# Lunar work rover with a walking arm

**Who and why**
- A start-up plans to sell robotic site work on the Moon. Its first rovers must soon be with test crews and partners.
- Crews will dig and pour regolith simulant, change tools, and let the arm move itself from rover to wall.

**What it is**
- A four-wheeled, battery-powered rover with a robotic arm, a scoop, a place for a second tool, and cameras that look over the work.
- A ground prototype: Earth gravity, room air, dry abrasive dust.

**Work**
- Scoop payload 8 kg: without time limit 1 m from the shoulder, and for short moves at full reach.
- Reach at least 1.7 m from shoulder to scoop edge.
- The arm can hold on by either end, and steps between mounts 0.8 m apart.
- Partners' walls and tools offer six M8 threads on a 120 mm circle.
- Cameras at least 1.5 m above the ground.

**Driving**
- 0.3 m/s; turns on the spot.
- Stones of 200 mm, with all wheels on the ground.
- Drives and digs on slopes of 8° in any direction.

**Limits**
- Passes a door 1.45 m wide and 2.1 m high, arm folded.
- At most 220 kg; must be liftable by crane.
- 48 V; two hours at 400 W on average.

**Safety**
- One stop button takes power from every motor. The arm must not drop, nor let go of a tool.
- After a stop, a trapped person can be freed.

**Volume and cost**
- Three a year. A premium product: function and delivery come before cost, but no tooling that three a year can't repay.

**Maker**
- A prototype shop with machining, sheet metal, welding and assembly; outside firms for casting, moulding, printing, coating, cutting, electronics and catalogue drive parts.

---

## What the brief loads

I plan for 194 kg: about 183 kg by adding up the groups, still to be weighed, and 11 kg of ballast over the rear axle. The ballast adds nothing to the front wheels, so I size these on 183 kg plus 8 kg of soil.

- **Arm stretched out.** About 43 kg lies beyond the base grapple. With an empty scoop the shoulder needs about 322 N m (estimate). Soil adds 8 × 9.81 × 1.827 m = 143 N m: 465 N m in all.
- **One wheel.** With the arm over a front corner I put 65% of the weight on one wheel: 191 × 9.81 × 0.65 = 1.2 kN.
- **Body.** The stretched arm pitches it with about 660 N m (estimate).

## Layout

| Choice | Options | Decision |
|---|---|---|
| Suspension | Rigid: a 200 mm stone lifts another wheel. Springs of 10 N/mm: 660 N m pitches the body about 4°, and the scoop with it. Rockers with a differential: no sag. | Rockers, locked while the arm works |
| Turning | Skidding at 220 kg: 540 N × 0.8 × 475/560 × 0.27 m = 99 N m a wheel. Steering each wheel: four more drives. | Steer all four, ±100° |
| Arm | Six joints: the elbow is fixed once both ends are. Seven: it can swing clear of walls. | Seven joints, a grapple at each end |
| Body | Welded: distorts round the pivot bores. Screwed plates: flat, and can be opened. | Screwed plates |

Track is 1,120 mm, wheelbase 950, wheels 540 × 176. The arm's mount faces forward, 995 mm up. The 15 kg battery stands against the rear frame as a counterweight, which is why it holds 48 × 42 = 2,016 Wh where 800 would do.

The battery alone isn't enough: with a full scoop stretched forward, the rover would tip at 6°. Its 191 kg then lie 0.73 m up (estimate) and 0.73 × tan 6° = 0.077 m behind the line on which the front wheels stand. So a steel plate of 520 × 150 × 18 mm, 11 kg, is screwed low on the rear frame, 0.95 m behind that line: (191 × 0.077 + 11 × 0.95) / (191 × 0.73 + 11 × 0.63) = 0.172, or 9.7°.

## One joint barrel, two drives

Either end can be the root, so the wrist gets the shoulder's drive. A barrel of 118 mm holds a 110 mm cartridge, and the size 32 strain wave gear fills that diameter. A larger gear would thicken and weigh down the whole arm. Forearm roll and tool roll take a size 25 gear in the same housings.

| Axis | Needs | Has, lasting / peak |
|---|---|---|
| Base roll, shoulder, upper roll, elbow, wrist | shoulder 279 N m with a full scoop at 1.1 m, 465 stretched out; elbow 228, wrist 58 | 281 / 484 N m |
| Forearm and tool roll | 181 N m for a 1 m sideways step from a wall | 140 / 229 N m |
| Steering | 1,200 N × 0.8 × 0.06 m = 58 N m | 67 / 157 N m |
| Wheel | 194 × 9.81 × sin 8° / 4 × 0.27 m = 18 N m for the slope alone | 40 / 92 N m |
| Mast pan and tilt | 2 kg × 9.81 × 0.092 m = 1.8 N m | 5 / 11 N m |

The large motor gives 2.7 N m, so the gear sets the rating. Its brake holds 4.5 × 160 = 720 N m without power. The base joint's crossed roller bearing sees about 500 N m: 2 × 500 / 0.075 m = 13 kN, and 0.5 kN of weight, against 24.3 kN rated.

Dust meets a gap, felt and a rubber lip at each joint. The differential's rod ends and bushes have no seals; how all these last in simulant is to be tested. Pull dowels carry torque between links; radial screws only retain.

## A grip that needs no power

A lead screw of 1,000 N pushes a spider, whose pins drive three C-shaped fingers outward and up an 8° cone. They hook under the mount's lugs and wedge there, so the screw carries none of the arm's load. The grip sees about 600 N m. If one finger takes it alone, that is 600 / 0.169 m = 3.6 kN, so fingers are hardened steel. Three tapered pins stand 10 mm further out than the open fingers and centre the mount first; one is thicker, so it fits one way only.

## Keeping four wheels down

A 200 mm stone tilts one rocker by 12° against the other, 6° each from the body; they have ±20°. A crank and rod on each side turn a bar under the nose. Each rod carries 660 / (2 × 0.095 m) = 3.5 kN fore and aft, about 4 kN along its slope, and the bar's post takes 7 kN. A hydraulic strut locks the bar when unpowered, and holds 3.5 kN. With the arm over a front corner the locked rods don't share evenly: if the wheel behind carries nothing, one rod takes 1,200 N × 0.475 / 0.095 = 6 kN. The strut's part of that must be worked out before release; above 3.5 kN it takes a stronger strut.

The rocker tube is 60 × 76 × 2.5 mm. At its plug screws, 1.2 kN × 414 mm gives about 37 MPa.

## Pieces and processes

At three a year, stock, cutting programs and printed parts beat any mould or pattern.

| Pieces | Material | Process, and what it asks |
|---|---|---|
| Arm and steering housings, rocker ends, strut, wheel drive housing | aluminium 6061-T6 | milled and turned; cutter radii in pockets |
| Gear cases, motor sleeves, flanges | 6061-T6 | turned; matching seats in one chucking |
| Motor shafts, small clamp rings, cranks | 7075-T6 | turned; cranks laser cut |
| Pivot shafts, large clamp rings | 42CrMo4 | turned |
| Booms, rocker tubes, mast | 6061-T6 | sawn sections; booms and rocker tubes are bonded on plugs |
| Frames, deck, ribs, holders, scoop sides | 6061-T6 | laser cut; threads made in jigs |
| Scoop back, strut covers, camera yoke | 5052-H32 | laser cut and bent |
| Wheel dishes | 5052-H32 | spun; conical, for side loads |
| 32 tread quarters, caps and covers | PA12 | sintered; open for powder |
| Latch fingers | stainless 420 | milled, hardened |
| Scoop lip | wear steel 450 HB | laser cut, ground |
| Ballast plate | steel S235 | laser cut, painted |

Bought: reducers, frameless motors, brakes, encoders, bearings, seals, mast actuators, cameras, battery, computer and radio.

## Power, cables and stopping

Three strands of loose cores run through a 15 mm sleeve in every arm joint, from board to board. Clamps at both ends keep twist off the plugs. Corner cables run through pivot, beam, steering axis and strut.

The stop button opens the contactors: all motors on the rover's supply die and the brakes on arm and wheels close. A guarded switch on the upper boom then releases one chosen joint, whose shorted motor lets it give way slowly.

## Assembly and service

1. Build joint cartridges and slide them into their housings.
2. Screw the ribs to the floor and fit the electronics; then add cross tube, frames, ballast plate, deck and mast.
3. Add pivots, rockers with their corners, differential, lock and wheels.
4. Join the arm from the base outward, latch it on, and fit the scoop.

Each pivot comes out whole after six screws, once its rocker is off. The electronics, and after them the battery, tilted, leave through the deck's hatch.

## Check against the brief

| Target | Verdict |
|---|---|
| 8 kg at 1 m, no time limit | To be tested: 279 of 281 N m at 1.1 m, by estimate, is almost no margin |
| 8 kg at full reach, briefly | 465 of 484 N m; to be tested |
| Reach 1.7 m | Met: 650 + 650 + 104 + 493 = 1,897 mm |
| Hold by either end, 0.8 m steps | To be tested. Hanging level by its tool end, the arm asks about 315 N m of the wrist, and a 1 m sideways step 181 N m of the tool roll: both above their lasting ratings, though under their peaks. How long a step may take before motors or gears suffer has to be worked out |
| Six M8 on 120 mm | Met by the mount's holes; each wall still needs a mount of its own, with power contacts |
| Cameras 1.5 m up | Met: 1.67 m at the lowest tilt |
| 0.3 m/s | Met: 13 rpm × 1.70 m = 0.37 m/s |
| Turn on the spot | Met: it takes atan(475 / 560) = 40° at each wheel, and they steer ±100° |
| 200 mm stones | Clearance met, 232 mm under the wheel drives; climbing to be tested |
| 8° slopes | Estimates: at least 10° driving and 15° digging near; 9.7° with a full scoop stretched forward, thanks to the ballast plate. **Missed** for a sudden stop while driving downhill: what ballast that takes has to be worked out, within the 26 kg still free |
| Door | Met: 1,296 mm wide, 1,878 mm at the highest tilt |
| 220 kg, crane | Weight to be checked on a scale: 194 kg by estimate, with the ballast plate, plus the ballast for a sudden stop. For the crane there are two eye bolts of 140 kg each and two rib holes; the pull on the 3 mm deck under the eyes, and the slings' way past the mast, are still to be worked out |
| 48 V, two hours at 400 W | Met: 2,016 / 400 = 5 h |
| Stop, no drop, no release | On the rover met in principle; circuit to be tested. **Open** on a wall, whose contacts feed the arm past the rover's contactors: each wall's supply needs a contactor in the same stop circuit, which isn't in the model yet |
| Freeing a person | Boom switch and hand jack; to be tested. A released joint can sink onto the person, and the wheels stay braked: so each rover comes with a 5 kN hand jack, which the crew keeps beside the work. It lifts the arm or a wheel, or pushes the rover off a wall, against 202 × 9.81 × 0.8 = 1.6 kN |
| Three a year, no costly tooling | No moulds or patterns, but a former to spin the dishes and a special section for the booms; not costed, so whether three a year repay them is open until quotes are in |

The weak spots are my trade for a slim arm: full-reach lifts must be short, and load sensors in the legs must stop the arm before a wheel lifts. Driving is only for a drawn-in arm, so the controller keeps the wheels braked unless the joints' encoders show it drawn in, or the crew confirms that it has left the rover. The controller also keeps the arm off the rover, since the joint ranges alone don't: it knows the rover's shape and refuses any move that comes within 50 mm of it, except on taught paths to the mount and the tool holders. Both need a test on the finished rover.

The model that follows doesn't yet have the ballast for a sudden stop downhill, nor the contactor for a wall's supply. That ballast, that contactor, the block on driving and the jack must all be in place before your crews get the rover, because without them it could tip over or keep someone pinned.

design.py (build123d, millimetres) builds the pieces and their assembly, and ends with product, the parts list, where each made piece names the folder of its shop programs. Its other words: bodies: what moves as one, the first standing still; joins: how the copies of a body hold; joints: a tree, each at 0 in the pose drawn; stops: copies that meet at the end of a range; loops: pins that close a linkage; couples: gears, screws, belts and cables; rolls: how it runs on the floor; cables: drawn only; order: each copy with the way it comes from, and how far; show: about six seconds of the product at work; along: threaded on before the wire is fixed; digs: goes into the ground; yearly: how many are made in a year; spec: the ratings, loads, sizes and flows of such a product; drives: what moves each axis; tools: tool points with their payload; tolerances: datums, sizes and fits that matter, by piece. Part 1 of 6:

FILE: design.py
"""Lunar work rover with a relocatable seven-joint arm, two grapples and a scoop."""

import math
from collections import defaultdict

from build123d import *


# ---------------------------------------------------------------- shop sizes
EDGE = 0.5  # lead-in on turned edges
FIT = 0.04  # clearance of a spigot, taken off the shaft
GLUE = 0.1  # play round a drawn tube that is bonded in
TIGHT = 0.08  # interference of a press fit
PIN_TIGHT = 0.03  # a pin's seat is reamed so much under size
FELT_SQUEEZE = 0.12
BLEND = 6  # radius where a branch meets its barrel
CLEAR = {3: 3.4, 4: 4.5, 5: 5.5, 6: 6.6, 8: 9, 10: 11}  # clearance holes
PITCH = {3: 0.5, 4: 0.7, 5: 0.8, 6: 1, 8: 1.25, 10: 1.5, 12: 1.75}
SUNK_HEAD = 2.24  # ISO 10642 head, in diameters

# ---------------------------------------------------------------- vehicle
TRACK, WHEELBASE = 1120, 950
WHEEL_D = 540
AXLE_Z = WHEEL_D / 2
PIVOT_Z = 725
BODY_W, BODY_FRONT, BODY_REAR = 680, -304, 470
REAR_CORNER = (16, 20)  # cut off the floor, and off the rear frame above it, to clear a raised and steered wheel
FLOOR_Z, FLOOR_T, DECK_Z, DECK_T, OVERHANG = 545, 3, 805, 3, 1.5
FRAME_T, PANEL_T = 8, 1
FRAME_LOW, FRAME_HIGH = FLOOR_Z + FLOOR_T, DECK_Z - DECK_T
WINDOW_Z = (582, 778)
END_WINDOW = (76, 306)
SIDE_WINDOWS = ((-266, -76), (76, 438))
PANEL_LAP = 12
END_SCREWS_X, SIDE_SCREWS_Y, CORNER_SCREWS_Z = (-310, -170, 0, 170, 310), (-220, 0, 220, 446), (575, 675, 775)
RIB_X, RIB_T, RIB_REAR = 120, 10, 60  # the ribs tie the arm's bracket to floor and cross tube
RIB_FOOT_Y, GUSSET_FOOT, GUSSET_HEAD = (-260, -120, 30), 130, 50
BRACKET_W, BRACKET_T, BRACKET_TOP = 260, 12, 1125
BRACKET_SCREWS_Z = (830, 920, 1010, 1100)
CROSS_TUBE_D, CROSS_TUBE_BORE, CROSS_TUBE_PORT_X = 70, 64, 250
EYES, LIFTING_HOLE, LIFTING_HOLE_D = ((-310, 446), (310, 446)), (-255, 1055), 16  # the front slings are shackled to the ribs, ahead of the mass centre
DECK_PORTS, GROMMET_D = ((-12, -255), (12, -255)), 16
STOP_BUTTON_Z, REAR_FITTINGS_X, ANTENNA_Z, ANTENNA_STUD = 735, 46, 780, 12
HATCH_AT, HATCH_SIZE, HATCH_LAP, HATCH_T = (88, 140), (384, 560), 13, 1.5  # battery and electronics come out through it
BALLAST_SIZE, BALLAST_T, BALLAST_Z = (520, 150), 18, 552  # 11 kg behind, against a full scoop stretched forward; clear of the steered wheels
BALLAST_SCREWS = ((-240, 566), (-100, 566), (100, 566), (240, 566), (-50, 680), (50, 680))  # in the rear frame, beside its windows

# rockers and differential
BEAM_X, BEAM_W, BEAM_H, BEAM_WALL, BEAM_WAY_D = 460, 60, 76, 2.5, 25
BLOCK_L, END_NECK, END_D, PLUG_L, PLUG_PLAY = 100, 66, 96, 40, 0.2
PLUG_SCREW_Y, PLUG_SCREW_Z, PLUG_CHANNEL = 9, 26, 34
END_POCKET_D, END_FLOOR, END_LID_T, END_LID_PCD = 80, 12, 2, 88
PIVOT_PCD, PIVOT_PILOT, PIVOT_D, PIVOT_BORE = 60, 40, 30, 20
PIVOT_BEARING_D, PIVOT_BEARING_W, PIVOT_BEARINGS_Z = 55, 17, (19, 75)
PIVOT_FACE = BEAM_X - BEAM_W / 2 - BODY_W / 2
PIVOT_FLANGE_D, PIVOT_FLANGE_PCD, TUBE_FLANGE_T, TUBE_FLANGE_L = 112, 95, 8, 32
# The outstretched arm pitches the body with 660 N m: 4 kN in each rod, 7 kN on the bar's post.
CRANK_L, CRANK_T, CRANK_PIN_D, CRANK_PIN_PCD = 95, 12, 8, 52
BALL_D, BALL_L, BALL_BOLT = 30, 38, 12
BAR_Y, BAR_Z, BAR_W, BAR_H, BAR_WALL, BAR_ARM, BAR_PLUG_L = -264, 517, 80, 40, 4, 370, 36
POST_D, POST_L, POST_SPIGOT, STRAP_W, STRAP_T, BUSH_D, BUSH_FLANGE = 25, 52, 2.8, 180, 6, 32, 3.5
BUFFER_X, BUFFER_D, BUFFER_L, POST_SEAT_T = 90, 37, 46, 12
# A locking strut from the bar's left end to the side frame holds the differential while the arm works
LOCK_BAR_AT, LOCK_ANCHOR_AT, LOCK_PORT, LOCK_D, LOCK_ROD_D, LOCK_BODY, LOCK_STROKE = (BAR_ARM, BAR_Y + 22), (333, 76), (300, 20), 28, 10, (30, 220), 80
LOCK_PIN_D, LOCK_PIN_L, LOCK_EYE_T, ANCHOR_T, ANCHOR_EAR, ANCHOR_SCREWS = 10, 16, 11.6, 16, 10, (-62, -48, -34, 34, 48, 62)
ROCKER_SWING, STEERED = 20, {"front right": 6, "front left": 12, "rear right": 0, "rear left": 0}

# steering unit, heights above the ground
STEER_SEAT, STEER_TOP, STEER_D, STEER_NOSE_D = 603, 773, 96, 118
STEER_BRANCH_D, STEER_BRANCH_BORE, STEER_PILOT, STEER_PCD = 80, 43, 50, 65
STEER_PIN_D, STEER_PIN_SEAT = 8, 13  # two pins set the steering axis upright, and take the wheel's thrust
STEER_BRANCH_X = TRACK / 2 - BEAM_X - BEAM_W / 2
STEER_STACK_Z, STEER_SHELF_Z, STEER_SLEEVE_D, STEER_RATIO, STEER_SWING = 644, 673, 25, 100, 100
STEER_BUSH_D, STEER_REGISTER, STEER_WALL = 28, 0.8, 4
STRUT_W, STRUT_BOSS_D, STRUT_TOP, STRUT_UNDER = 72, 134, 607, 560
STRUT_LEG = (140, 178)
STRUT_BOSS_POCKET_R, STRUT_ARM_POCKETS, STRUT_POCKETS_DEEP = 49, ((94, -20.5), (94, 20.5)), (16, 42)
STRUT_FOOT, KNEE_GRIP, KNEE_PIN_D = (373, 397), 37, 4
STRUT_WAY_Z, STRUT_POCKET_W, STRUT_POCKET_TOP, STRUT_COVER_T = 571, 46, 588, 1.5
STRUT_SCREW_Y, STRUT_SCREWS_X, STRUT_COVER_Z = 29, (147, 159, 171), (410, 470, 530)
STRUT_POCKET_X, LOAD_SENSOR, LOAD_SENSOR_Z = STRUT_LEG[0] + 6, (14, 36, 6), 470  # reads the wheel's load from the leg's bending

# wheel drive and wheel, along the axle from the wheel's middle outward
DRIVE_SEAT, DRIVE_BACK, DRIVE_D, DRIVE_CAN_D, DRIVE_CAN_L, DRIVE_NECK_W = 6, -62, 96, 76, 52, 60
DRIVE_STACK_Z, DRIVE_WAY_Z, WHEEL_BRAKE_L, WHEEL_RATIO = -43, -51, 25, 160
DRIVE_SCREWS = ((-21, -52), (21, -52), (-21, -4), (21, -4))
HUB_FACE, HUB_PILOT, HUB_PCD, HUB_SEAL_D, HUB_D = 66, 62, 80, 86, 104
HUB_RING_D, HUB_RING_T, HUB_POCKET_D, HUB_POCKET_PCD = 108, 5, 13, 77
DISH_T, DISH_BEND, DISH_CONE, RING_T, RING_BORE, TREAD_PCD = 2, 10, (46, 197), 6, 400, 444
TREAD_R, TREAD_W, TREAD_WALL, TREAD_FLANGE, TREAD_CROWN = 255, 84, 3, 9, 16
TREAD_WEB, TREAD_BRACE, TREAD_BRACE_TOP, TREAD_WELL_D, TREAD_SCREW_ANGLES = 3.5, 2.5, (239, 58), 13, (-35, -12.5, 12.5, 35)
TREAD_SEGMENTS, GROUSERS, GROUSER_T, GROUSER_H = 4, 24, 5, 15

# catalogue sizes of the hollow strain wave units
GEAR_25 = dict(flange=115, t=9, pcd=102, screw=4, body=90, depth=27.5, out_z=21, length=55.5, bore=29, shaft=35, out_d=76, out_pcd=57, out_n=12, in_d=42, in_pcd=35.5)
GEAR_20 = dict(flange=95, t=8, pcd=84, screw=3, body=74, depth=25.5, out_z=19, length=51.5, bore=21, shaft=26, out_d=62, out_pcd=46, out_n=8, in_d=34, in_pcd=27.5)
# of the cup sets; z is the circular spline's seat
CUP_32 = dict(d=110, w=14, z=-76, pilot_d=90, pilot=3, pcd=100, screw=5, teeth=81.3, boss_d=52, boss=6.8, bore=26, boss_pcd=40, boss_screw=8, hub_d=31.4, hub=6.2, shaft=24)
CUP_25 = dict(d=85, w=10, z=-74, pcd=75, screw=4, teeth=63.5, boss_d=40, boss=5.3, bore=20, boss_pcd=30, boss_screw=6, hub_d=27, hub=5.2, shaft=22)
# and of the frameless motors
ARM_MOTOR = dict(d=85, stack=26, winding=5.5, gap_d=63, bore=51, rim=2.2)
STEER_MOTOR = dict(d=85, stack=13, winding=5.5, gap_d=63, bore=51, rim=2.2)
WRIST_MOTOR = dict(d=70, stack=18, winding=5, gap_d=51, bore=40, rim=2)
WHEEL_MOTOR = dict(d=60, stack=10, winding=4.5, gap_d=43, bore=33, rim=1.8)

# mast
MAST_X, MAST_Y, MAST_D, MAST_WALL = -232, 305, 70, 2
FOOT_W, FOOT_H, FOOT_COLLAR, FOOT_PCD = 100, 42, 78, 100
STEP_D, STEP_T, STEP_PCD, MAST_PLAY, MAST_PORT_Z = 104, 10, 88, 0.3, 752  # the tube stands in a step on the floor
NECK_D, NECK_Z, TILT_Z, TILT_D, MAST_TOP = 88, 1612, 1718, 72, 1652
MAST_PLUG_L, MAST_PLUG_LIP, MAST_SCREWS_Z, NECK_WEB = 92, 3, (1568, 1590), 6
# the pan and tilt actuators, from their flange's seat, and the tilt axis's idle end
ACTUATOR = dict(d=50, length=40, flange=66, t=4, pcd=58, out_d=36, out_z=9, out_pcd=28, bore=14)
IDLER_D, IDLER_T, IDLER_BUSH_D, IDLER_BUSH_L, PAN_SWING, TILT_UP, TILT_DOWN = 20, 6, 23, 10, 170, 30, 60
YOKE_W, YOKE_T, YOKE_DEEP = 134, 4, 84
YOKE_SLOT, YOKE_SLOT_Y = (44, 24), 10  # keeps the cameras' cables free when the head looks down
HEAD_RISE, HEAD_AHEAD, HEAD_TILT = 88, 28, 9
HEAD_L, HEAD_DEEP, HEAD_H, HEAD_WALL, HEAD_CAP = 440, 140, 80, 2, 24
LENS_SPAN, LENS_D, CAMERA_PCD = 325, 50, 64
HEAD_RAIL_SCREWS_X, HEAD_RAIL_Z, HEAD_RAIL_T = (-105, -55, 55, 105), 30, 5

# tool holders: middle of the ring, and the plate's front face
FULL_HOLDER, EMPTY_HOLDER = (-335, -170, 962), (398, -262, 995)
HOLDER_T, FULL_RING_D, EMPTY_RING_D, HOOP_T = 8, 244, 186, 14
HOLDER_SCREWS_X = (235, 305)
CANISTER_D, CANISTER_L, CANISTER_BASE_T, MAGNET_PCD, CANISTER_PIN = 204, 116, 1.5, 150, (0, 75)
# The scoop parks behind the hoop, fixture outboard: it hangs on the first two posts, and leans on the third
HOOP_POST_PCD, HOOP_POST_ANGLES, HOOP_POST_D, HOOP_POST_L, HOOP_POST_NECK, HOOP_POST_NECK_L, HOOP_POST_SEAT = 172, (60, 120, 173), 14, 40, 8, 6, 11

# ---------------------------------------------------------------- arm
ARM_Z, BOOM_SPAN, ARM_RATIO = 995, 650, 160
POSE = dict(j1=0, j2=-23, j3=0, j4=110.5, j5=4, j6=13, j7=-8)  # j2 from the upright, the others from the straight arm

# joint cartridge, along its axis from the output face back
RING_D, SPIGOT_D, SPIGOT_PLAY, SPIGOT_BORE, SPIGOT_L, COLLAR_Z, SEAL_Z = 120, 100, 0.08, 86, 16, -24, -25
BARREL_D, CARTRIDGE_D, NOSE_Z, NOSE_SCREW_Z, NOSE_SCREW_START, LINK_PIN_D = 118, 110, -29, -42, 30, 8
ROLLER_D, ROLLER_OD, ROLLER_Z, ROLLER_FRONT, TRACK_D, SEAL_OD = 60, 90, -48, -35, 70, 82
WEB_Z, BUTTRESS_D, BUTTRESS_Z = -SPIGOT_L - 0.3, 84, -12.5
CASE_NOSE_Z, CASE_WAIST, HUB_END, CUP_Z = ROLLER_FRONT + 1.5, 86, -44, -52
LEDGE_BORE, LEDGE_T, SEAL_RING_GAP = 78, 3, 0.15  # the ties nip the bearing's outer ring on this ledge, and then shut the gap
TIE_PCD, TIE_SCREWS, TIE_START, STACK_PIN_D = 100, 12, 15, 5
SLEEVE_D, SLEEVE_FLANGE_Z, SLEEVE_END, END_PLATE_SCREW_Z = 90, -96, -153, -149
SHAFT_D, SHAFT_END_D, MOTOR_BEARING_D, MOTOR_BEARINGS_Z, END_PLATE_Z = 25, 24, 37, (-106, -152), -155
WRIST_FLANGE_Z, WRIST_WEB_Z, WRIST_SKIRT_D, WRIST_SKIRT_END, WRIST_SKIRT_SCREW_Z = -51, -63, 91, -99, -94
WRIST_SLEEVE_D, WRIST_SLEEVE_END, WRIST_END_PLATE_SCREW_Z = 76, -147, -142.5
BRAKE_PCD, BRAKE_FLANGE, STANDOFF_L, STANDOFF_STUD = 66, 3, 30, 8
BOARD_D, BOARD_BORE, BOARD_T = 76, 20, 1.6
BOARD_NOTCH, BOARD_HOLE = 7, 3.2
BOARD_PLUGS = dict(sleeve=(-22, 22), branch=(13.6, 22), motor=(0, -31.5), halls=(-27, 6.5), brake=(-22, -7), panel=(-3, 22))  # seen along the joint's axis
PANEL_PINS_X, PANEL_ROWS = 1, dict(supply=-2.5, release=0, bus=2.5)  # the panel plug's pairs of contacts, from its middle
BOARD_Z = END_PLATE_Z - BRAKE_FLANGE - STANDOFF_L
CONDUIT_D, CONDUIT_BORE, CONDUIT_FRONT, MAGNET_RING_D, MAGNET_RING_T, CODE_RING_GAP = 18, 15, -26, 30, 4, 2.5
SHAFT_SEAL_D, SHAFT_SEAL_W, SHAFT_SEAL_TIGHT = 21, 3, 0.1  # between motor shaft and cable sleeve: keeps the gear's grease from brake and encoders
HARNESS_D, LANES = 3.2, (-3.3, 0, 3.3)  # three strands of loose cores side by side: two for 48 V, one for the rest
BRIDGE_RISE, BRIDGE_T, WIRE_CLAMP_RIM = 12, 5, 1.5
# Either end can be the arm's root, so the wrist has the shoulder's drive. Forearm roll and tool roll have a lighter one in the same housings
ARM_DRIVE = dict(cup=CUP_32, motor=ARM_MOTOR, stack_z=-138.5, shaft_bore=20, brake=(58, 26), lead_r=35.5, rated=281, peak=484)
WRIST_DRIVE = dict(cup=CUP_25, motor=WRIST_MOTOR, stack_z=-130, shaft_bore=19, brake=(50, 22), lead_r=29.5, rated=140, peak=229)

# links
BRANCH_Z, BRANCH_X, BRANCH_D, T_BACK, BACK_BORE = -104, 66, 106, -176, 80
COVER_D, COVER_L, STEER_COVER_L, COVER_PCD, COVER_SEAT = 96, 50, 46, 88, 22
FLUTE, FLUTE_PITCH, FLUTE_DEPTH, FLUTE_Z = (32, 5), 8, 1.4, -66
BOOM_AF, BOOM_CHAMFER, BOOM_WALL, BOOM_PLUG, ROLL_END, ROLL_D = 112, 24, 2, 35, -116, 130
BOOM_PLAY, BOOM_SCREW_Z, ROLL_FLARE = 0.3, 13, -106  # the plugs are milled to suit the measured section, and bonded in
PLUG_POCKET, ROLL_POCKET_DEEP = (96, 15, 11), 38  # across flats, corner and radius
BOOM_SLOTS, BOOM_SLOT_PITCH, BOOM_SLOT, BOOM_EDGE_HOLES_Y = 10, 34, (40, 4), 24
FILTER_L, FILTER_T, VENT_FILTER_W, CORNER_FILTER_W = 324, 2, 56, 26  # felt behind the booms' openings
PANEL_FITTINGS = dict(socket=(350, 16), lamp=(298, 10), switch=(262, 13, 40), port=(222, 18, 18))
ELBOW_Z, ELBOW_W, ELBOW_H, ELBOW_FOOT, ELBOW_HEAD, ELBOW_CROWN = -112, 120, 112, 72, -62, -106
ELBOW_FACET, ELBOW_WALL, ELBOW_POCKET_END, NECK_WALL, NECK_LAP = 26, 3.5, 52, 2.5, 4  # hollowed out from its head, which the crown's neck shuts
ELBOW_BOSS_D, ELBOW_BACK, ELBOW_CAP_L, CROWN_AF, CROWN_CAP_L, ADAPTER_T = 104, -198, 30, 106, 22, 4
CROWN_SCREW, CROWN_GRIP = 37, 5
BOOM_L = BOOM_SPAN - BRANCH_X + ROLL_END - ELBOW_FOOT
SHOULDER_OFFSET, ELBOW_OFFSET = BRANCH_X - BRANCH_Z, NOSE_Z - 2 * ELBOW_Z + ADAPTER_T

# grapple, along its axis from the joint's output face forward
DRUM_D, DRUM_WALL, DRUM_END, RIM_END, GRAPPLE_FACE, FACE_T = 200, 2, 128, 140, 152, 6
RIM_PCD, RIM_SCREW_Z, RIM_NOTCH = 192, 137, 8
DRUM_LIP_BORE, DRUM_LIP_L, DRUM_SPIGOT_D, DRUM_SEAT = 184, 14, 199, DRUM_END + 2.5  # the lip that the rim is screwed to
FIXTURE_D, FIXTURE_H, FIXTURE_BORE, FIXTURE_FLOOR, FIXTURE_PCD, EAR_R, EAR_W, LUG_T = 190, 44, 146, 6, 120, 108, 64, 10
ALIGN_PCD, ALIGN_PINS_D, CONTACT_X, CONTACT_D = 168, (10, 10, 12), 34, 22  # the thick pin lets a fixture on one way only
ALIGN_SHANK, ALIGN_FULL, ALIGN_PROUD = 10, 14, 32  # the pins stand 10 further out than the open fingers, and centre a fixture before these enter it
EAR_T, FIXTURE_POCKET_W, FIXTURE_RECESS_D, FIXTURE_RECESS = 20, 18, 88, 3.5
FINGER_T, FINGER_PLAY, FINGER_NECK, FINGER_TIP, FINGER_LEAD, FINGER_HEEL, FINGER_BACK = 8, 0.6, (54, 68), 81, 2, 88, 110
RAMP_START, RAMP_ANGLE, CAM_LEAN, LATCH_STROKE = (68, 144), 8, 15, 34
LATCH_SPARE = 7  # stroke past the drawn place: the motor stops on force, and this takes up 0.27 of tolerance and wear
LATCH_PIN_D, CAM_PIN, GUIDE_PINS_R, GUIDE_Z = 6, (34, 123), (58, 72), 123
SPIDER_T, SPIDER_ARM_W, FINGER_BRACKET_W, SPACER_PCD, MOTOR_PLATE_Z, MOTOR_PLATE_T, LATCH_LEAD, LATCH_MOTOR_L = 12, 20, 30, 84, 71, 5, 2, 50
BOX_W, BOX_DROP, BOX_Z, BOX_LAMP, BOX_SCREW_SUNK = 84, 134, (28, 146), -29, 7

# scoop: its back as straights and bends from the mount to the lip
SCOOP_W, SCOOP_T, SCOOP_SIDE_T, MOUNT_T, MOUNT_TOP, MOUNT_LOW = 160, 2, 1.5, 12, 136.5, -14
MOUNT_FLOOR, MOUNT_RAIL, MOUNT_BOSS_D, MOUNT_RIB, CLEAT_W, CLEAT_LEG, CLEAT_SCREW = 2.5, 10, 18, 7, 130, 20, 13
MOUNT_SCREWS_Y = (124, 94, 58, 46, 10, -2)  # the two pairs lie in the ribs from the fixture's screws
SCOOP_Z = GRAPPLE_FACE + FIXTURE_H
SCOOP_START, SCOOP_RISE = (SCOOP_Z - 14, 128), 40
SCOOP_STRAIGHTS, SCOOP_BENDS = (14, 152, 112, 60), ((38, 22), (50, 57), (42, 60))
TAB_H, TAB_R, TAB_INSET, TAB_SCREW = 20, 2, 10, 13
LIP_H, LIP_T, LIP_LAP, LIP_HORN, LIP_SCREWS_X = 54, 3, 18, (36, 6), (-54, -18, 18, 54)
LIP_BAR_W, LIP_BAR_T, LIP_BAR_END, LIP_BAR_SCREWS = 44, 5, (16, 10), (6, 22, 38)
# On its far side, the hanger by which it parks: its middle along the tool, its notches' height, its section
HANGER_Z, HANGER_Y, HANGER_T, HANGER_GAP, HANGER_FOOT, HANGER_APRON, HANGER_SCREWS_X = 270, 100, 8, 5, (8, 20), 14, (-43, 0, 43)

UP, DOWN = (Align.CENTER, Align.CENTER, Align.MIN), (Align.CENTER, Align.CENTER, Align.MAX)
FLIP = Rot(180, 0, 0)


# ================================================================ sketches and patterns
def polar(r, degrees):
    return r * math.cos(math.radians(degrees)), r * math.sin(math.radians(degrees))


def frame(origin, z, x):
    return Plane(origin=origin, x_dir=x, z_dir=z).location


def section(*corners, edge=EDGE):
    """Half section of a round piece through (diameter, z) corners, with its outside corners broken."""
    points = [Vector(d / 2, z) for d, z in corners]
    if sum(a.cross(b).Z for a, b in zip(points, points[1:] + points[:1])) < 0:
        points.reverse()
    outline = []
    for before, corner, after in zip(points[-1:] + points, points, points[1:] + points[:1]):
        a, b = before - corner, after - corner
        square = abs(a.normalized().dot(b.normalized())) < 0.01 and a.cross(b).Z < 0
        broken = edge and square and corner.X > 0 and min(a.length, b.length) > 2.4 * edge
        outline += [corner + a.normalized() * edge, corner + b.normalized() * edge] if broken else [corner]
    with BuildSketch(Plane.XZ) as half:
        Polygon(*outline, align=None)
    return half.sketch


def band(bore, d, z0, z1, edge=0):
    """Half section of a plain ring."""
    return section((bore, z0), (d, z0), (d, z1), (bore, z1), edge=edge)


def octagon(plane, flats, cut, radius=0):
    with BuildSketch(plane) as outline:
        Rectangle(flats, flats)
        chamfer(outline.vertices(), cut)
        if radius:
            fillet(outline.vertices(), radius)
    return outline.sketch


def circle_of(pcd, count, z, start=0, down=False):
    """Places on a bolt circle; their z points out of the face."""
    return [Rot(0, 0, start + k * 360 / count) * Pos(pcd / 2, 0, z) * (FLIP if down else Pos()) for k in range(count)]


def around(d, count, z, start=0):
    """Places round a barrel; their z points outward."""
    return [Rot(0, 0, start + k * 360 / count) * Pos(d / 2, 0, z) * Rot(0, 90, 0) for k in range(count)]


def lifted(at, z):
    return at * Pos(0, 0, z)


def facing(way, *points):
    return [Plane(origin=p, z_dir=way).location for p in points]


def moved(at, places, lift=0):
    return [at * p * Pos(0, 0, lift) for p in places]


def holes(places, d, depth):
    with Locations(*moved(Pos(), places, 0.2)):
        Cylinder(d / 2, depth + 0.2, align=DOWN, mode=Mode.SUBTRACT)


def sunk_holes(places, m, depth):
    """Clearance holes for countersunk screws of size m."""
    holes(places, CLEAR[m], depth)
    head = SUNK_HEAD * m / 2
    with Locations(*moved(Pos(), places, 0.2)):
        Cone(m / 2, head + 0.2, head + 0.2 - m / 2, align=DOWN, mode=Mode.SUBTRACT)


def saddle(part, barrel_d, branch_d, z):
    """The crease between a barrel on z and its branch along x."""
    on_both = lambda p: abs(math.hypot(p.X, p.Y) - barrel_d / 2) < 0.01 and abs(math.hypot(p.Y, p.Z - z) - branch_d / 2) < 0.01
    return [e for e in part.edges() if on_both(e @ 0.3) and on_both(e @ 0.6)]


# ================================================================ screw patterns that two pieces share
COLLAR_SCREWS, COLLAR_PINS = around(RING_D, 8, -SPIGOT_L / 2, 22.5), around(RING_D, 4, -SPIGOT_L / 2, 45)
NOSE_SCREWS, NOSE_PINS = around(BARREL_D, 6, NOSE_SCREW_Z, NOSE_SCREW_START), around(BARREL_D, 3, NOSE_SCREW_Z, 60)
TIES = circle_of(TIE_PCD, TIE_SCREWS, SLEEVE_FLANGE_Z, TIE_START, down=True)
WRIST_TIES = circle_of(TIE_PCD, TIE_SCREWS, WRIST_FLANGE_Z, TIE_START, down=True)
STACK_PINS = circle_of(TIE_PCD, 2, CUP_32["z"], down=True)
END_PLATE_SCREWS = around(SLEEVE_D, 3, END_PLATE_SCREW_Z, 30)
WRIST_END_PLATE_SCREWS = around(WRIST_SLEEVE_D, 3, WRIST_END_PLATE_SCREW_Z, 30)
WRIST_SKIRT_SCREWS = around(WRIST_SKIRT_D, 6, WRIST_SKIRT_SCREW_Z, 30)
STANDOFFS = circle_of(BRAKE_PCD, 3, END_PLATE_Z - BRAKE_FLANGE, 90, down=True)
BRANCH = frame((BRANCH_X, 0, BRANCH_Z), (-1, 0, 0), (0, 0, 1))  # the output face that sits on a T housing
BOOM_SCREWS = [Rot(0, 0, a) * Pos(BOOM_AF / 2, y, BOOM_SCREW_Z) * Rot(0, 90, 0) for a in range(0, 360, 90) for y in (-20, 20)]
ROLL_BOOM = Pos(0, 0, ROLL_END) * FLIP  # where a boom starts, on the roll housing
ELBOW_BOOM = frame((ELBOW_FOOT, 0, ELBOW_Z), (1, 0, 0), (0, 0, 1))  # and where it ends, on the elbow
CROWN = frame((ELBOW_CROWN, 0, ELBOW_Z), (-1, 0, 0), (0, 0, 1))
CROWN_SCREWS = [Pos(x, y) for x in (-CROWN_SCREW, CROWN_SCREW) for y in (-CROWN_SCREW, CROWN_SCREW)]
DRUM_SCREWS = circle_of(RIM_PCD, 8, RIM_SCREW_Z, 22.5)
FINGER_ANGLES = (90, 210, 330)
FINGER_SCREWS = [Rot(0, 0, a) * Pos(GUIDE_PINS_R[0], y, GRAPPLE_FACE) for a in FINGER_ANGLES for y in (-10, 10)]
SPACERS = circle_of(SPACER_PCD, 3, MOTOR_PLATE_Z, 30, down=True)
LATCH_MOTOR_SCREWS = circle_of(32, 4, MOTOR_PLATE_Z + MOTOR_PLATE_T, 45)
BOX_SCREWS = facing((0, -1, 0), *[(0, -BOX_DROP, z) for z in (40, 100)])
BOX_PORT = facing((0, -1, 0), (0, -DRUM_D / 2, 76))
BOX_PANES = [frame((side * (BOX_W / 2 - 1), 20 - BOX_DROP, sum(BOX_Z) / 2), (side, 0, 0), (0, side, 0)) for side in (-1, 1)]
FIXTURE_SCREWS = circle_of(FIXTURE_PCD, 6, FIXTURE_FLOOR)
STEER_FACE = frame((STEER_BRANCH_X, 0, PIVOT_Z), (1, 0, 0), (0, 1, 0))
STEER_SCREWS, STEER_PINS = moved(STEER_FACE, circle_of(STEER_PCD, 6, 0)), circle_of(STEER_PCD, 2, 0, 90)
FOOT_SCREWS = facing((0, 0, 1), *[(-z, y, STRUT_FOOT[1]) for y, z in DRIVE_SCREWS])
STRUT_COVER_SCREWS = facing((1, 0, 0), *[(STRUT_LEG[1], y, z) for y in (-STRUT_SCREW_Y, STRUT_SCREW_Y) for z in STRUT_COVER_Z]) + \
                     facing((0, 0, -1), *[(10 - DRIVE_BACK, y, STRUT_FOOT[0]) for y in (-STRUT_SCREW_Y, STRUT_SCREW_Y)])
KNEE_SCREWS, KNEE_PINS = ([Pos(x, y, STRUT_UNDER) for x in xs for y in (-STRUT_SCREW_Y, STRUT_SCREW_Y)] for xs in (STRUT_SCREWS_X[::2], STRUT_SCREWS_X[1:2]))
TREAD_ARC = 360 // TREAD_SEGMENTS
TREAD_SCREWS = [Rot(0, 0, a) * Pos(TREAD_PCD / 2, 0, TREAD_FLANGE) for a in TREAD_SCREW_ANGLES]
INNER_ROW = Rot(0, 0, TREAD_ARC / 2) * FLIP  # the inner segments break joint with the outer ones
CORNER_SCREWS = [(x, z) for x in (FRAME_T / 2 - BODY_W / 2, BODY_W / 2 - FRAME_T / 2) for z in CORNER_SCREWS_Z]
RIM_SCREWS = [(x, y) for x in END_SCREWS_X for y in (BODY_FRONT + FRAME_T / 2, BODY_REAR - FRAME_T / 2) if x or y > 0] + \
             [(s * (BODY_W - FRAME_T) / 2, y) for s in (-1, 1) for y in SIDE_SCREWS_Y]


def plug_screws(y):
    """Through both sides of a rocker tube, into the plug whose middle is at y."""
    return [p for s in (-1, 1) for p in facing((s, 0, 0), *[(s * BEAM_W / 2, y + i * PLUG_SCREW_Y, k * PLUG_SCREW_Z) for i in (-1, 1) for k in (-1, 1)])]


def cup_screws(cup):
    return circle_of(cup["boss_pcd"], 8, CUP_Z - cup["boss"], down=True)


def spline_screws(cup):
    return circle_of(cup["pcd"], TIE_SCREWS, cup["z"] - cup["w"], TIE_START, down=True)


def collar_holes(at):
    """In a spigot, for the screws and pins of the collar that sits on it. The pins' seats are reamed through both, in place."""
    holes(moved(at, COLLAR_SCREWS, (SPIGOT_D - RING_D) / 2), 5, 8)
    holes(moved(at, COLLAR_PINS, (SPIGOT_D - RING_D) / 2), LINK_PIN_D - PIN_TIGHT, 8)


def nose_holes(depth):
    """In what sits in a housing's nose."""
    holes(moved(Pos(), NOSE_SCREWS, (CARTRIDGE_D - BARREL_D) / 2), 5, depth)
    holes(moved(Pos(), NOSE_PINS, (CARTRIDGE_D - BARREL_D) / 2), LINK_PIN_D - PIN_TIGHT, depth)


def barrel_holes():
    """And in the housing."""
    sunk_holes(NOSE_SCREWS, 5, 5)
    holes(NOSE_PINS, LINK_PIN_D - PIN_TIGHT, 5)


def flute_outlines(angle):
    """Three side by side leave a pair of ribs behind a housing's nose."""
    with BuildSketch(Plane(around(BARREL_D, 1, FLUTE_Z, angle)[0]), mode=Mode.PRIVATE) as slots:
        with GridLocations(0, FLUTE_PITCH, 1, 3):
            SlotOverall(*FLUTE)
    return slots.sketch


# ================================================================ arm joint
def make_output_flange(cup=CUP_32, inside=((54, CONDUIT_FRONT), (54, -16), (62, BUTTRESS_Z), (BUTTRESS_D, BUTTRESS_Z), (BUTTRESS_D, WEB_Z), (SPIGOT_D, WEB_Z))):
    """The web between hub and collar carries the arm's whole moment; it is thickest at the hub."""
    floor, wall = inside[0][1], (RING_D - SPIGOT_D) / 2 + 1
    with BuildPart() as flange:
        revolve(section((SPIGOT_D, 0), (RING_D, 0), (RING_D, COLLAR_Z), (TRACK_D + 1.6, COLLAR_Z), (TRACK_D, COLLAR_Z - 0.8), (TRACK_D, ROLLER_FRONT), (ROLLER_D, ROLLER_FRONT),
                        (ROLLER_D, HUB_END), (CONDUIT_D + GLUE, HUB_END), (CONDUIT_D + GLUE, floor), *inside), Axis.Z)
        sunk_holes(COLLAR_SCREWS, 5, wall)
        holes(COLLAR_PINS, LINK_PIN_D - PIN_TIGHT, wall)
        holes(circle_of(cup["boss_pcd"], 8, floor), cup["boss_screw"], floor - HUB_END)
    return flange.part


def make_wrist_output_flange():
    return make_output_flange(CUP_25, ((50, -32), (50, -26), (64, -19), (SPIGOT_D, -19)))


def make_clamp_ring(cup=CUP_32, rim=TRACK_D):
    """Seats on the flange's hub, which is faced to suit the bearing for a nip of 0.03; centred in the bearing's bore, it centres the flexspline."""
    bore, pilot = CONDUIT_D + GLUE, cup["bore"] - 0.02
    with BuildPart() as ring:
        revolve(section((bore, HUB_END), (ROLLER_D, HUB_END), (ROLLER_D, ROLLER_Z), (rim, ROLLER_Z), (rim, CUP_Z), (pilot, CUP_Z), (pilot, CUP_Z - 3), (bore, CUP_Z - 3), edge=0.3), Axis.Z)
        holes(circle_of(cup["boss_pcd"], 8, HUB_END), CLEAR[cup["boss_screw"]], HUB_END - CUP_Z)
    return ring.part


def make_wrist_clamp_ring():
    return make_clamp_ring(CUP_25, 66)


def make_seal_ring():
    """Its spigot enters the bearing's seat, centres it and presses the split outer ring shut; its body stands clear of the housing.
    Its back then lands on the gear case, which keeps the ties from dishing it."""
    body, spigot, back, lip = CARTRIDGE_D - 0.3, ROLLER_OD - FIT, CASE_NOSE_Z + SEAL_RING_GAP, ROLLER_FRONT + 2
    with BuildPart() as ring:
        revolve(section((SEAL_OD, SEAL_Z), (RING_D, SEAL_Z), (RING_D, NOSE_Z), (body, NOSE_Z), (body, back), (spigot, back), (spigot, ROLLER_FRONT), (77, ROLLER_FRONT),
                        (77, lip), (SEAL_OD, lip)), Axis.Z)
        holes(circle_of(TIE_PCD, TIE_SCREWS, SEAL_Z, TIE_START), 5, SEAL_Z - back)
    return ring.part


def make_gear_case():
    """The circular spline's pilot enters its back. Two pins pass clear through the spline, and centre the motor sleeve."""
    outside, back, pilot = CARTRIDGE_D - FIT, CUP_32["z"], CUP_32["pilot_d"]
    floor = back + CUP_32["pilot"] + 0.5
    with BuildPart() as case:
        revolve(section((ROLLER_OD, CASE_NOSE_Z), (outside, CASE_NOSE_Z), (outside, back), (pilot, back), (pilot, floor), (CASE_WAIST, floor),
                        (CASE_WAIST, ROLLER_Z - LEDGE_T - 4), (LEDGE_BORE, ROLLER_Z - LEDGE_T), (LEDGE_BORE, ROLLER_Z), (ROLLER_OD, ROLLER_Z)), Axis.Z)
        holes(circle_of(TIE_PCD, TIE_SCREWS, CASE_NOSE_Z, TIE_START), CLEAR[5], CASE_NOSE_Z - back)
        holes(STACK_PINS, STACK_PIN_D - PIN_TIGHT, 12)
        nose_holes((CARTRIDGE_D - ROLLER_OD) / 2 + 0.5)
    return case.part


def make_wrist_gear_case():
    """One bore in its skirt centres both the circular spline and the motor sleeve."""
    outside, seat, bore, web_bore = CARTRIDGE_D - FIT, CUP_25["z"], CUP_25["d"], 67
    with BuildPart() as case:
        revolve(section((ROLLER_OD, CASE_NOSE_Z), (outside, CASE_NOSE_Z), (outside, WRIST_FLANGE_Z), (WRIST_SKIRT_D, WRIST_FLANGE_Z), (WRIST_SKIRT_D, WRIST_SKIRT_END),
                        (bore, WRIST_SKIRT_END), (bore, seat), (web_bore, seat), (web_bore, WRIST_WEB_Z), (CASE_WAIST - 2, WRIST_WEB_Z), (CASE_WAIST - 2, ROLLER_Z), (ROLLER_OD, ROLLER_Z)), Axis.Z)
        holes(WRIST_TIES, CLEAR[5], CASE_NOSE_Z - WRIST_FLANGE_Z)
        holes(moved(Pos(), spline_screws(CUP_25), -CUP_25["w"]), 4, WRIST_WEB_Z - seat)
        sunk_holes(WRIST_SKIRT_SCREWS, 3, 4)
        nose_holes((CARTRIDGE_D - ROLLER_OD) / 2 + 0.5)
    return case.part


def sleeve_inside(drive, end):
    """From a motor sleeve's end inward: the seats of stator and front bearing."""
    motor, seat = drive["motor"], MOTOR_BEARINGS_Z[0]
    bore, shoulder, stator_seat = motor["d"] + FIT, motor["d"] - 3, drive["stack_z"] + motor["stack"]
    return (bore, end), (bore, stator_seat), (shoulder, stator_seat), (shoulder, seat), (MOTOR_BEARING_D + FIT, seat), (MOTOR_BEARING_D + FIT, seat + 7), (34, seat + 7), (34, seat + 9)


def make_motor_sleeve():
    front, flange = CUP_32["z"] - CUP_32["w"], CARTRIDGE_D - FIT
    with BuildPart() as sleeve:
        revolve(section((84, front), (flange, front), (flange, SLEEVE_FLANGE_Z), (SLEEVE_D, SLEEVE_FLANGE_Z), (SLEEVE_D, SLEEVE_END), *sleeve_inside(ARM_DRIVE, SLEEVE_END),
                        (84, MOTOR_BEARINGS_Z[0] + 9)), Axis.Z)
        holes(TIES, CLEAR[5], front - SLEEVE_FLANGE_Z)
        holes(moved(Pos(0, 0, SLEEVE_FLANGE_Z - CUP_32["z"]), STACK_PINS), STACK_PIN_D + 0.01, front - SLEEVE_FLANGE_Z)
        sunk_holes(END_PLATE_SCREWS, 3, 3)
    return sleeve.part


def make_wrist_motor_sleeve():
    front, spigot, collar = WRIST_SKIRT_END + 9.5, CUP_25["d"] - 0.02, WRIST_SKIRT_END - 2
    with BuildPart() as sleeve:
        revolve(section((73, front), (spigot, front), (spigot, WRIST_SKIRT_END), (WRIST_SKIRT_D - 2, WRIST_SKIRT_END), (WRIST_SKIRT_D - 2, collar), (WRIST_SLEEVE_D, collar),
                        (WRIST_SLEEVE_D, WRIST_SLEEVE_END), *sleeve_inside(WRIST_DRIVE, WRIST_SLEEVE_END), (73, MOTOR_BEARINGS_Z[0] + 9)), Axis.Z)
        holes(moved(Pos(), WRIST_SKIRT_SCREWS, (spigot - WRIST_SKIRT_D) / 2), 3, 6.2)
        sunk_holes(WRIST_END_PLATE_SCREWS, 3, 3.5)
    return sleeve.part


def make_motor_end_plate():
    seat, inner = MOTOR_BEARINGS_Z[1] - 0.1, MOTOR_BEARINGS_Z[1] + 7
    with BuildPart() as plate:
        revolve(section((34, END_PLATE_Z), (SLEEVE_D, END_PLATE_Z), (SLEEVE_D, SLEEVE_END), (ARM_MOTOR["d"], SLEEVE_END), (ARM_MOTOR["d"], inner),
                        (MOTOR_BEARING_D + FIT, inner), (MOTOR_BEARING_D + FIT, seat), (34, seat)), Axis.Z)
        holes(circle_of(BRAKE_PCD, 3, inner, 90), 3, inner - END_PLATE_Z)
        holes(around(ARM_MOTOR["d"], 3, END_PLATE_SCREW_Z, 30), 3, 8)
        holes(circle_of(2 * ARM_DRIVE["lead_r"], 6, inner), 7, inner - END_PLATE_Z)  # ways for the motor's leads
    return plate.part


def make_wrist_motor_end_plate():
    seat, inner, front, spigot = MOTOR_BEARINGS_Z[1] - 0.1, MOTOR_BEARINGS_Z[1] + 7, WRIST_SLEEVE_END + 9, WRIST_MOTOR["d"]
    with BuildPart() as plate:
        revolve(section((34, END_PLATE_Z), (WRIST_SLEEVE_D, END_PLATE_Z), (WRIST_SLEEVE_D, WRIST_SLEEVE_END), (spigot, WRIST_SLEEVE_END), (spigot, front), (49, front), (49, inner),
                        (MOTOR_BEARING_D + FIT, inner), (MOTOR_BEARING_D + FIT, seat), (34, seat)), Axis.Z)
        holes(moved(Pos(), STANDOFFS, -BRAKE_FLANGE), 3, 7.5)
        holes(around(spigot, 3, WRIST_END_PLATE_SCREW_Z, 30), 3, 11)
        holes(circle_of(2 * WRIST_DRIVE["lead_r"], 6, front), 7, front - END_PLATE_Z)  # ways for the motor's leads
    return plate.part


def make_motor_shaft(drive=ARM_DRIVE):
    cup, motor, stack, bore = (drive[key] for key in ("cup", "motor", "stack_z", "shaft_bore"))
    front, rear, nose, tail = MOTOR_BEARINGS_Z[0], MOTOR_BEARINGS_Z[1] + 7, cup["shaft"] + TIGHT, SHAFT_END_D + TIGHT
    rotor_front, hub_end, seat, end = stack + motor["stack"] + 2, cup["z"] - cup["w"] - cup["hub"], motor["bore"] - FIT, BOARD_Z + CODE_RING_GAP
    with BuildPart() as shaft:
        revolve(section((bore, cup["z"] - 1), (nose, cup["z"] - 1), (nose, hub_end), (SHAFT_D, hub_end), (SHAFT_D, front), (28, front), (28, rotor_front + 2),
                        (motor["bore"] + 4, rotor_front + 2), (motor["bore"] + 4, rotor_front), (seat, rotor_front), (seat, stack - 2), (28, stack - 2),
                        (28, rear), (SHAFT_D, rear), (SHAFT_D, END_PLATE_Z - 2), (tail, END_PLATE_Z - 2), (tail, end),
                        (SHAFT_SEAL_D, end), (SHAFT_SEAL_D, end + SHAFT_SEAL_W), (bore, end + SHAFT_SEAL_W), edge=0.3), Axis.Z)
        if drive is ARM_DRIVE:  # holes under the rotor save weight
            holes(circle_of(39, 6, rotor_front + 2), 8.5, rotor_front + 4 - stack)
    return shaft.part


def make_wrist_motor_shaft():
    return make_motor_shaft(WRIST_DRIVE)


def make_cable_sleeve():
    """Turns with the output: shields the harness from the motor shaft and brings the joint's angle to the board, where a bush guides its end."""
    end = BOARD_Z - BOARD_T - 2 - MAGNET_RING_T
    with BuildPart() as sleeve:
        revolve(band(CONDUIT_BORE, CONDUIT_D, end, CONDUIT_FRONT), Axis.Z)
    return sleeve.part


def make_harness_bridge():
    """Stands over the driver board on two of its screws, and holds the harness's clamp in line with the cable sleeve, so that no twist reaches the plugs."""
    feet, top = circle_of(BRAKE_PCD, 3, 0, 270)[1:], BRIDGE_RISE + BRIDGE_T
    with BuildPart() as bridge:
        with BuildSketch(Plane.XY.offset(BRIDGE_RISE)):
            Circle(CONDUIT_BORE / 2 + 3)
            for foot in feet:
                SlotCenterPoint(foot.position / 2, foot.position, 6)
            Circle(CONDUIT_BORE / 2, mode=Mode.SUBTRACT)
        extrude(amount=BRIDGE_T)
        with Locations(*feet):
            Cylinder(3.5, top, align=UP)
        holes(moved(Pos(0, 0, top), feet), CLEAR[3], top)
    return bridge.part


def make_driver_board():
    with BuildPart() as board:
        with BuildSketch():
            Circle(BOARD_D / 2)
            Circle(BOARD_BORE / 2, mode=Mode.SUBTRACT)
            with PolarLocations(BRAKE_PCD / 2, 3, 270):
                Circle(BOARD_HOLE / 2, mode=Mode.SUBTRACT)
            with Locations((BOARD_D / 2, 0), (-BOARD_D / 2, 0)):  # ways for the harness and the motor's leads
                Circle(BOARD_NOTCH, mode=Mode.SUBTRACT)
        extrude(amount=BOARD_T)
    return board.part


def make_felt_ring(track=TRACK_D, d=SEAL_OD, t=3):
    with BuildPart() as felt:
        revolve(band(track - FELT_SQUEEZE * (d - track), d - 0.1, 0, t), Axis.Z)
    return felt.part


def make_steering_felt():
    return make_felt_ring(GEAR_25["body"], STEER_NOSE_D + 2, 6)


def make_wheel_felt():
    return make_felt_ring(GEAR_20["body"], HUB_SEAL_D, 2)


# ================================================================ arm links
def make_t_housing():
    with BuildPart() as housing:
        revolve(section((0, NOSE_Z), (BARREL_D, NOSE_Z), (BARREL_D, T_BACK + 11), (COVER_D, T_BACK), (0, T_BACK), edge=0), Axis.Z)
        with Locations(BRANCH):
            Cylinder(BRANCH_D / 2, BRANCH_X, align=UP)
        fillet(saddle(housing, BARREL_D, BRANCH_D, BRANCH_Z), BLEND)
        with Locations(BRANCH):
            Cylinder((SPIGOT_D - SPIGOT_PLAY) / 2, SPIGOT_L, align=DOWN)
        chamfer(housing.faces().sort_by(Axis.X)[-1].edges(), EDGE)
        with Locations(BRANCH * Pos(0, 0, -SPIGOT_L)):
            Cylinder(SPIGOT_BORE / 2, SPIGOT_L + BRANCH_X - 20, align=UP, mode=Mode.SUBTRACT)
        revolve(section((0, NOSE_Z), (CARTRIDGE_D + 1, NOSE_Z), (CARTRIDGE_D, NOSE_Z - EDGE), (CARTRIDGE_D, T_BACK + 16), (BACK_BORE + 14, T_BACK + 8),
                        (BACK_BORE, T_BACK + 8), (BACK_BORE, T_BACK), (0, T_BACK), edge=0), Axis.Z, mode=Mode.SUBTRACT)
        for angle in (90, 180, 270):
            extrude(flute_outlines(angle), -FLUTE_DEPTH, mode=Mode.SUBTRACT)
        barrel_holes()
        collar_holes(BRANCH)
        holes(circle_of(COVER_PCD, 4, T_BACK, 45, down=True), 3, 8)
    return housing.part


def make_joint_cover(d=COVER_D, length=COVER_L, pcd=COVER_PCD, scallops=4, panel=True):
    """A can with scallops, four of them for its screws, and a sunk panel in its end."""
    wall = 2.5
    with BuildPart() as cover:
        Cylinder(d / 2, length, align=UP)
        fillet(cover.edges().sort_by(Axis.Z)[-1], 5 if panel else 2)
        with BuildSketch():
            Circle(d / 2 - wall)
            with PolarLocations(pcd / 2 + 3, scallops, 45):
                SlotCenterToCenter(6, 11, mode=Mode.SUBTRACT)
        extrude(amount=length - wall - 1, mode=Mode.SUBTRACT)
        with BuildSketch(Plane.XY.offset(COVER_SEAT)):
            with PolarLocations(pcd / 2 + 3, scallops, 45):
                SlotCenterToCenter(6, 6.6)
        extrude(amount=length, mode=Mode.SUBTRACT)
        if panel:
            with BuildSketch(Plane.XY.offset(length)):
                RectangleRounded(0.62 * d, 0.62 * d, 0.14 * d)
            extrude(amount=-1.5, mode=Mode.SUBTRACT)
        holes(circle_of(pcd, 4, COVER_SEAT, 45), CLEAR[3], COVER_SEAT)
    return cover.part


def make_steering_cover():
    return make_joint_cover(length=STEER_COVER_L, scallops=12, panel=False)


def make_drive_cover():
    return make_joint_cover(DRIVE_CAN_D, DRIVE_CAN_L, DRIVE_CAN_D - 8)


def boom_plug(plane):
    """Outline of the plug that a boom slides over."""
    return octagon(plane, BOOM_AF - 2 * BOOM_WALL - BOOM_PLAY, BOOM_CHAMFER - BOOM_WALL * (2 - math.sqrt(2)))

def make_roll_housing():
    flare, end, bore = ROLL_FLARE, ROLL_END - BOOM_PLUG, 98
    with BuildPart() as housing:
        revolve(section((CARTRIDGE_D, NOSE_Z), (BARREL_D, NOSE_Z), (BARREL_D, flare), (ROLL_D, ROLL_END + 3), (ROLL_D, end), (bore, end), (bore, flare + 3), (CARTRIDGE_D, flare + 3)), Axis.Z)
        for z, keep in ((flare, octagon(Plane.XY, BOOM_AF, BOOM_CHAMFER)), (ROLL_END, boom_plug(Plane.XY))):
            with BuildSketch(Plane.XY.offset(z)):
                Circle(BARREL_D)
                add(keep, mode=Mode.SUBTRACT)
            extrude(amount=end - z, mode=Mode.SUBTRACT)
        extrude(octagon(Plane.XY.offset(end), *PLUG_POCKET), ROLL_POCKET_DEEP, mode=Mode.SUBTRACT)
        for angle in (90, 270):
            extrude(flute_outlines(angle), -FLUTE_DEPTH, mode=Mode.SUBTRACT)
        barrel_holes()
        holes(moved(ROLL_BOOM, BOOM_SCREWS, -BOOM_WALL), 4, 11)
    return housing.part


def make_boom(panel=False):
    first = (BOOM_L - (BOOM_SLOTS - 1) * BOOM_SLOT_PITCH) / 2
    rows = [first + k * BOOM_SLOT_PITCH for k in range(BOOM_SLOTS)]
    with BuildPart() as boom:
        extrude(octagon(Plane.XY, BOOM_AF, BOOM_CHAMFER), BOOM_L)
        extrude(octagon(Plane.XY, BOOM_AF - 2 * BOOM_WALL, BOOM_CHAMFER - BOOM_WALL * (2 - math.sqrt(2))), BOOM_L, mode=Mode.SUBTRACT)
        with BuildSketch(Plane.YZ):
            with Locations(*[(0, z) for z in rows]):
                SlotOverall(*BOOM_SLOT)
        extrude(amount=BOOM_AF, both=True, mode=Mode.SUBTRACT)
        holes(BOOM_SCREWS + moved(Pos(0, 0, BOOM_L) * FLIP, BOOM_SCREWS), CLEAR[4], BOOM_WALL)
        if panel:
            holes([p for z in rows for p in around((BOOM_AF - BOOM_CHAMFER) * math.sqrt(2), 4, z, 45)], 6.5, BOOM_WALL)
            with BuildSketch(Plane.XZ):
                for z, *size in PANEL_FITTINGS.values():
                    with Locations((0, z)):
                        Circle(size[0] / 2) if len(size) == 1 else RectangleRounded(*size, 2.2)
            extrude(amount=BOOM_AF, mode=Mode.SUBTRACT)
        else:
            holes([face * Pos(0, s * BOOM_EDGE_HOLES_Y) for z in rows[1:] for face in around(BOOM_AF, 2, z - BOOM_SLOT_PITCH / 2) for s in (-1, 1)], 2.5, BOOM_WALL)
    return boom.part


def make_upper_boom():
    return make_boom(panel=True)


def make_vent_filter(width=VENT_FILTER_W):
    with BuildPart() as felt:
        Box(width, FILTER_L, FILTER_T, align=UP)
    return felt.part


def make_corner_filter():
    return make_vent_filter(CORNER_FILTER_W)


def elbow_mouth(inset, radius=11):
    """The outline of an elbow housing's head, inset."""
    with BuildSketch(Plane(lifted(CROWN, ELBOW_CROWN - ELBOW_HEAD)), mode=Mode.PRIVATE) as mouth:
        Rectangle(ELBOW_H - 2 * inset, ELBOW_W - 2 * inset)
        chamfer(mouth.vertices(), ELBOW_FACET - inset * (2 - math.sqrt(2)))
        if radius:
            fillet(mouth.vertices(), radius)
    return mouth.sketch


def make_elbow_housing():
    side, top = ELBOW_W / 2, ELBOW_H / 2
    floor = ELBOW_Z - top + ELBOW_WALL
    with BuildPart() as housing:
        with Locations((ELBOW_HEAD, 0, ELBOW_Z)):
            Box(ELBOW_FOOT - ELBOW_HEAD, ELBOW_W, ELBOW_H, align=(Align.MIN, Align.CENTER, Align.CENTER))
        for x, run in ((ELBOW_FOOT, -44), (ELBOW_HEAD, 32)):  # a facet at each corner
            for sy in (-1, 1):
                for sz in (-1, 1):
                    tip = Vector(x, sy * side, ELBOW_Z + sz * top)
                    normal = Vector(-1 / run, sy / ELBOW_FACET, sz / ELBOW_FACET)
                    split(bisect_by=Plane(tip + Vector(run, 0, 0), z_dir=normal), keep=Keep.BOTTOM)
        extrude(boom_plug(Plane(ELBOW_BOOM)), BOOM_PLUG)
        revolve(section((0, NOSE_Z), (BARREL_D, NOSE_Z), (BARREL_D, ELBOW_Z), (ELBOW_BOSS_D, ELBOW_Z), (ELBOW_BOSS_D, ELBOW_BACK), (0, ELBOW_BACK)), Axis.Z)
        extrude(octagon(Plane(ELBOW_BOOM).offset(BOOM_PLUG), *PLUG_POCKET), ELBOW_POCKET_END - 1 - BOOM_PLUG - ELBOW_FOOT, mode=Mode.SUBTRACT)
        extrude(elbow_mouth(ELBOW_WALL), ELBOW_HEAD - ELBOW_POCKET_END, mode=Mode.SUBTRACT)
        revolve(section((0, NOSE_Z), (CARTRIDGE_D + 1, NOSE_Z), (CARTRIDGE_D, NOSE_Z - EDGE), (CARTRIDGE_D, floor), (ELBOW_BOSS_D - 6, floor),
                        (ELBOW_BOSS_D - 6, ELBOW_BACK + 8), (BACK_BORE, ELBOW_BACK + 8), (BACK_BORE, ELBOW_BACK), (0, ELBOW_BACK), edge=0), Axis.Z, mode=Mode.SUBTRACT)
        barrel_holes()
        holes(moved(ELBOW_BOOM, BOOM_SCREWS, -BOOM_WALL), 4, 8)
        holes(circle_of(COVER_PCD, 4, ELBOW_BACK, 45, down=True), 3, 8)
    return housing.part


def make_crown_neck():
    """Is bonded into an elbow housing's head, and carries the crown cap."""
    length, inside = ELBOW_HEAD - ELBOW_CROWN, octagon(Plane(CROWN), CROWN_AF - 2 * NECK_WALL, BOOM_CHAMFER - NECK_WALL * (2 - math.sqrt(2)))
    with BuildPart() as neck:
        extrude(octagon(Plane(CROWN), CROWN_AF, BOOM_CHAMFER), -length)
        extrude(elbow_mouth(0, 0), NECK_WALL)
        extrude(elbow_mouth(ELBOW_WALL + 0.2), -NECK_LAP)
        extrude(inside, -length - NECK_LAP, mode=Mode.SUBTRACT)
        with Locations(*moved(CROWN, CROWN_SCREWS)):
            Cylinder(4.5, 14, align=DOWN)
        holes(moved(CROWN, CROWN_SCREWS), 2.3, 11)
    return neck.part


def make_elbow_adapter():
    """Takes a cartridge's place in the forearm's elbow housing, and offers a spigot to the elbow's output."""
    face = NOSE_Z + ADAPTER_T
    with BuildPart() as adapter:
        revolve(section((SPIGOT_BORE, face + SPIGOT_L), (SPIGOT_D - SPIGOT_PLAY, face + SPIGOT_L), (SPIGOT_D - SPIGOT_PLAY, face), (RING_D, face), (RING_D, NOSE_Z),
                        (CARTRIDGE_D - FIT, NOSE_Z), (CARTRIDGE_D - FIT, NOSE_SCREW_Z - 10), (94, NOSE_SCREW_Z - 10), (94, NOSE_Z), (SPIGOT_BORE, NOSE_Z)), Axis.Z)
        collar_holes(Pos(0, 0, face) * FLIP)
        nose_holes(9)
    return adapter.part


def make_elbow_cap():
    """Faceted cap over the elbow's driver board, with two raised pads and eight grooves, every other one for a screw."""
    with BuildPart() as cap:
        extrude(octagon(Plane.XY, ELBOW_BOSS_D + 2, 28, 14), ELBOW_CAP_L - 4)
        chamfer(cap.faces().sort_by(Axis.Z)[-1].edges(), 7)
        Cylinder(BACK_BORE / 2, ELBOW_CAP_L - 6.5, align=UP, mode=Mode.SUBTRACT)
        with BuildSketch(Plane.XY.offset(ELBOW_CAP_L - 4)):
            with Locations((0, -21), (0, 21)):
                RectangleRounded(52, 22, 6)
        extrude(amount=4)
        with BuildSketch(Plane.XY.offset(14)):
            for radius, start in ((COVER_PCD / 2 + 8, 45), (COVER_PCD / 2 + 13, 0)):
                with PolarLocations(radius, 4, start):
                    SlotCenterToCenter(16, 6.2)
        extrude(amount=ELBOW_CAP_L, mode=Mode.SUBTRACT)
        holes(circle_of(COVER_PCD, 4, 14, 45), CLEAR[3], 14)
    return cap.part


def make_crown_cap():
    with BuildPart() as cap:
        extrude(octagon(Plane.XY, CROWN_AF, BOOM_CHAMFER), CROWN_CAP_L)
        chamfer(cap.faces().sort_by(Axis.Z)[-1].edges(), 9)
        extrude(octagon(Plane.XY, 86, 27), CROWN_CAP_L - 4, mode=Mode.SUBTRACT)
        holes(moved(Pos(0, 0, CROWN_CAP_L), CROWN_SCREWS), 6.4, CROWN_CAP_L - CROWN_GRIP)
        holes(moved(Pos(0, 0, CROWN_GRIP), CROWN_SCREWS), CLEAR[3], CROWN_GRIP)
    return cap.part


# ================================================================ grapple, fixture, scoop
def make_grapple_shell():
    inside, spigot, shoulder, lip = DRUM_D - 2 * DRUM_WALL, DRUM_SPIGOT_D - 2 * FIT, DRUM_END - 0.3, DRUM_SEAT - DRUM_LIP_L
    with BuildPart() as shell:
        revolve(section((SPIGOT_BORE, -SPIGOT_L), (SPIGOT_D - SPIGOT_PLAY, -SPIGOT_L), (SPIGOT_D - SPIGOT_PLAY, 0), (RING_D, 0), (RING_D, 3), (DRUM_D - 14, 8), (DRUM_D, 15),
                        (DRUM_D, shoulder), (spigot, shoulder), (spigot, DRUM_SEAT), (DRUM_LIP_BORE, DRUM_SEAT), (DRUM_LIP_BORE, lip), (inside, lip), (inside, 17),
                        (DRUM_LIP_BORE - 2, 17), (DRUM_LIP_BORE - 8, 12), (RING_D - 8, 8), (SPIGOT_BORE, 8)), Axis.Z)
        collar_holes(Pos())
        holes(moved(Pos(), DRUM_SCREWS, DRUM_SEAT - RIM_SCREW_Z), 4, DRUM_LIP_L - 2)
        holes(moved(Pos(), BOX_SCREWS, DRUM_D / 2 - BOX_DROP), 3, 4)
        holes(BOX_PORT, GROMMET_D, 5)
    return shell.part
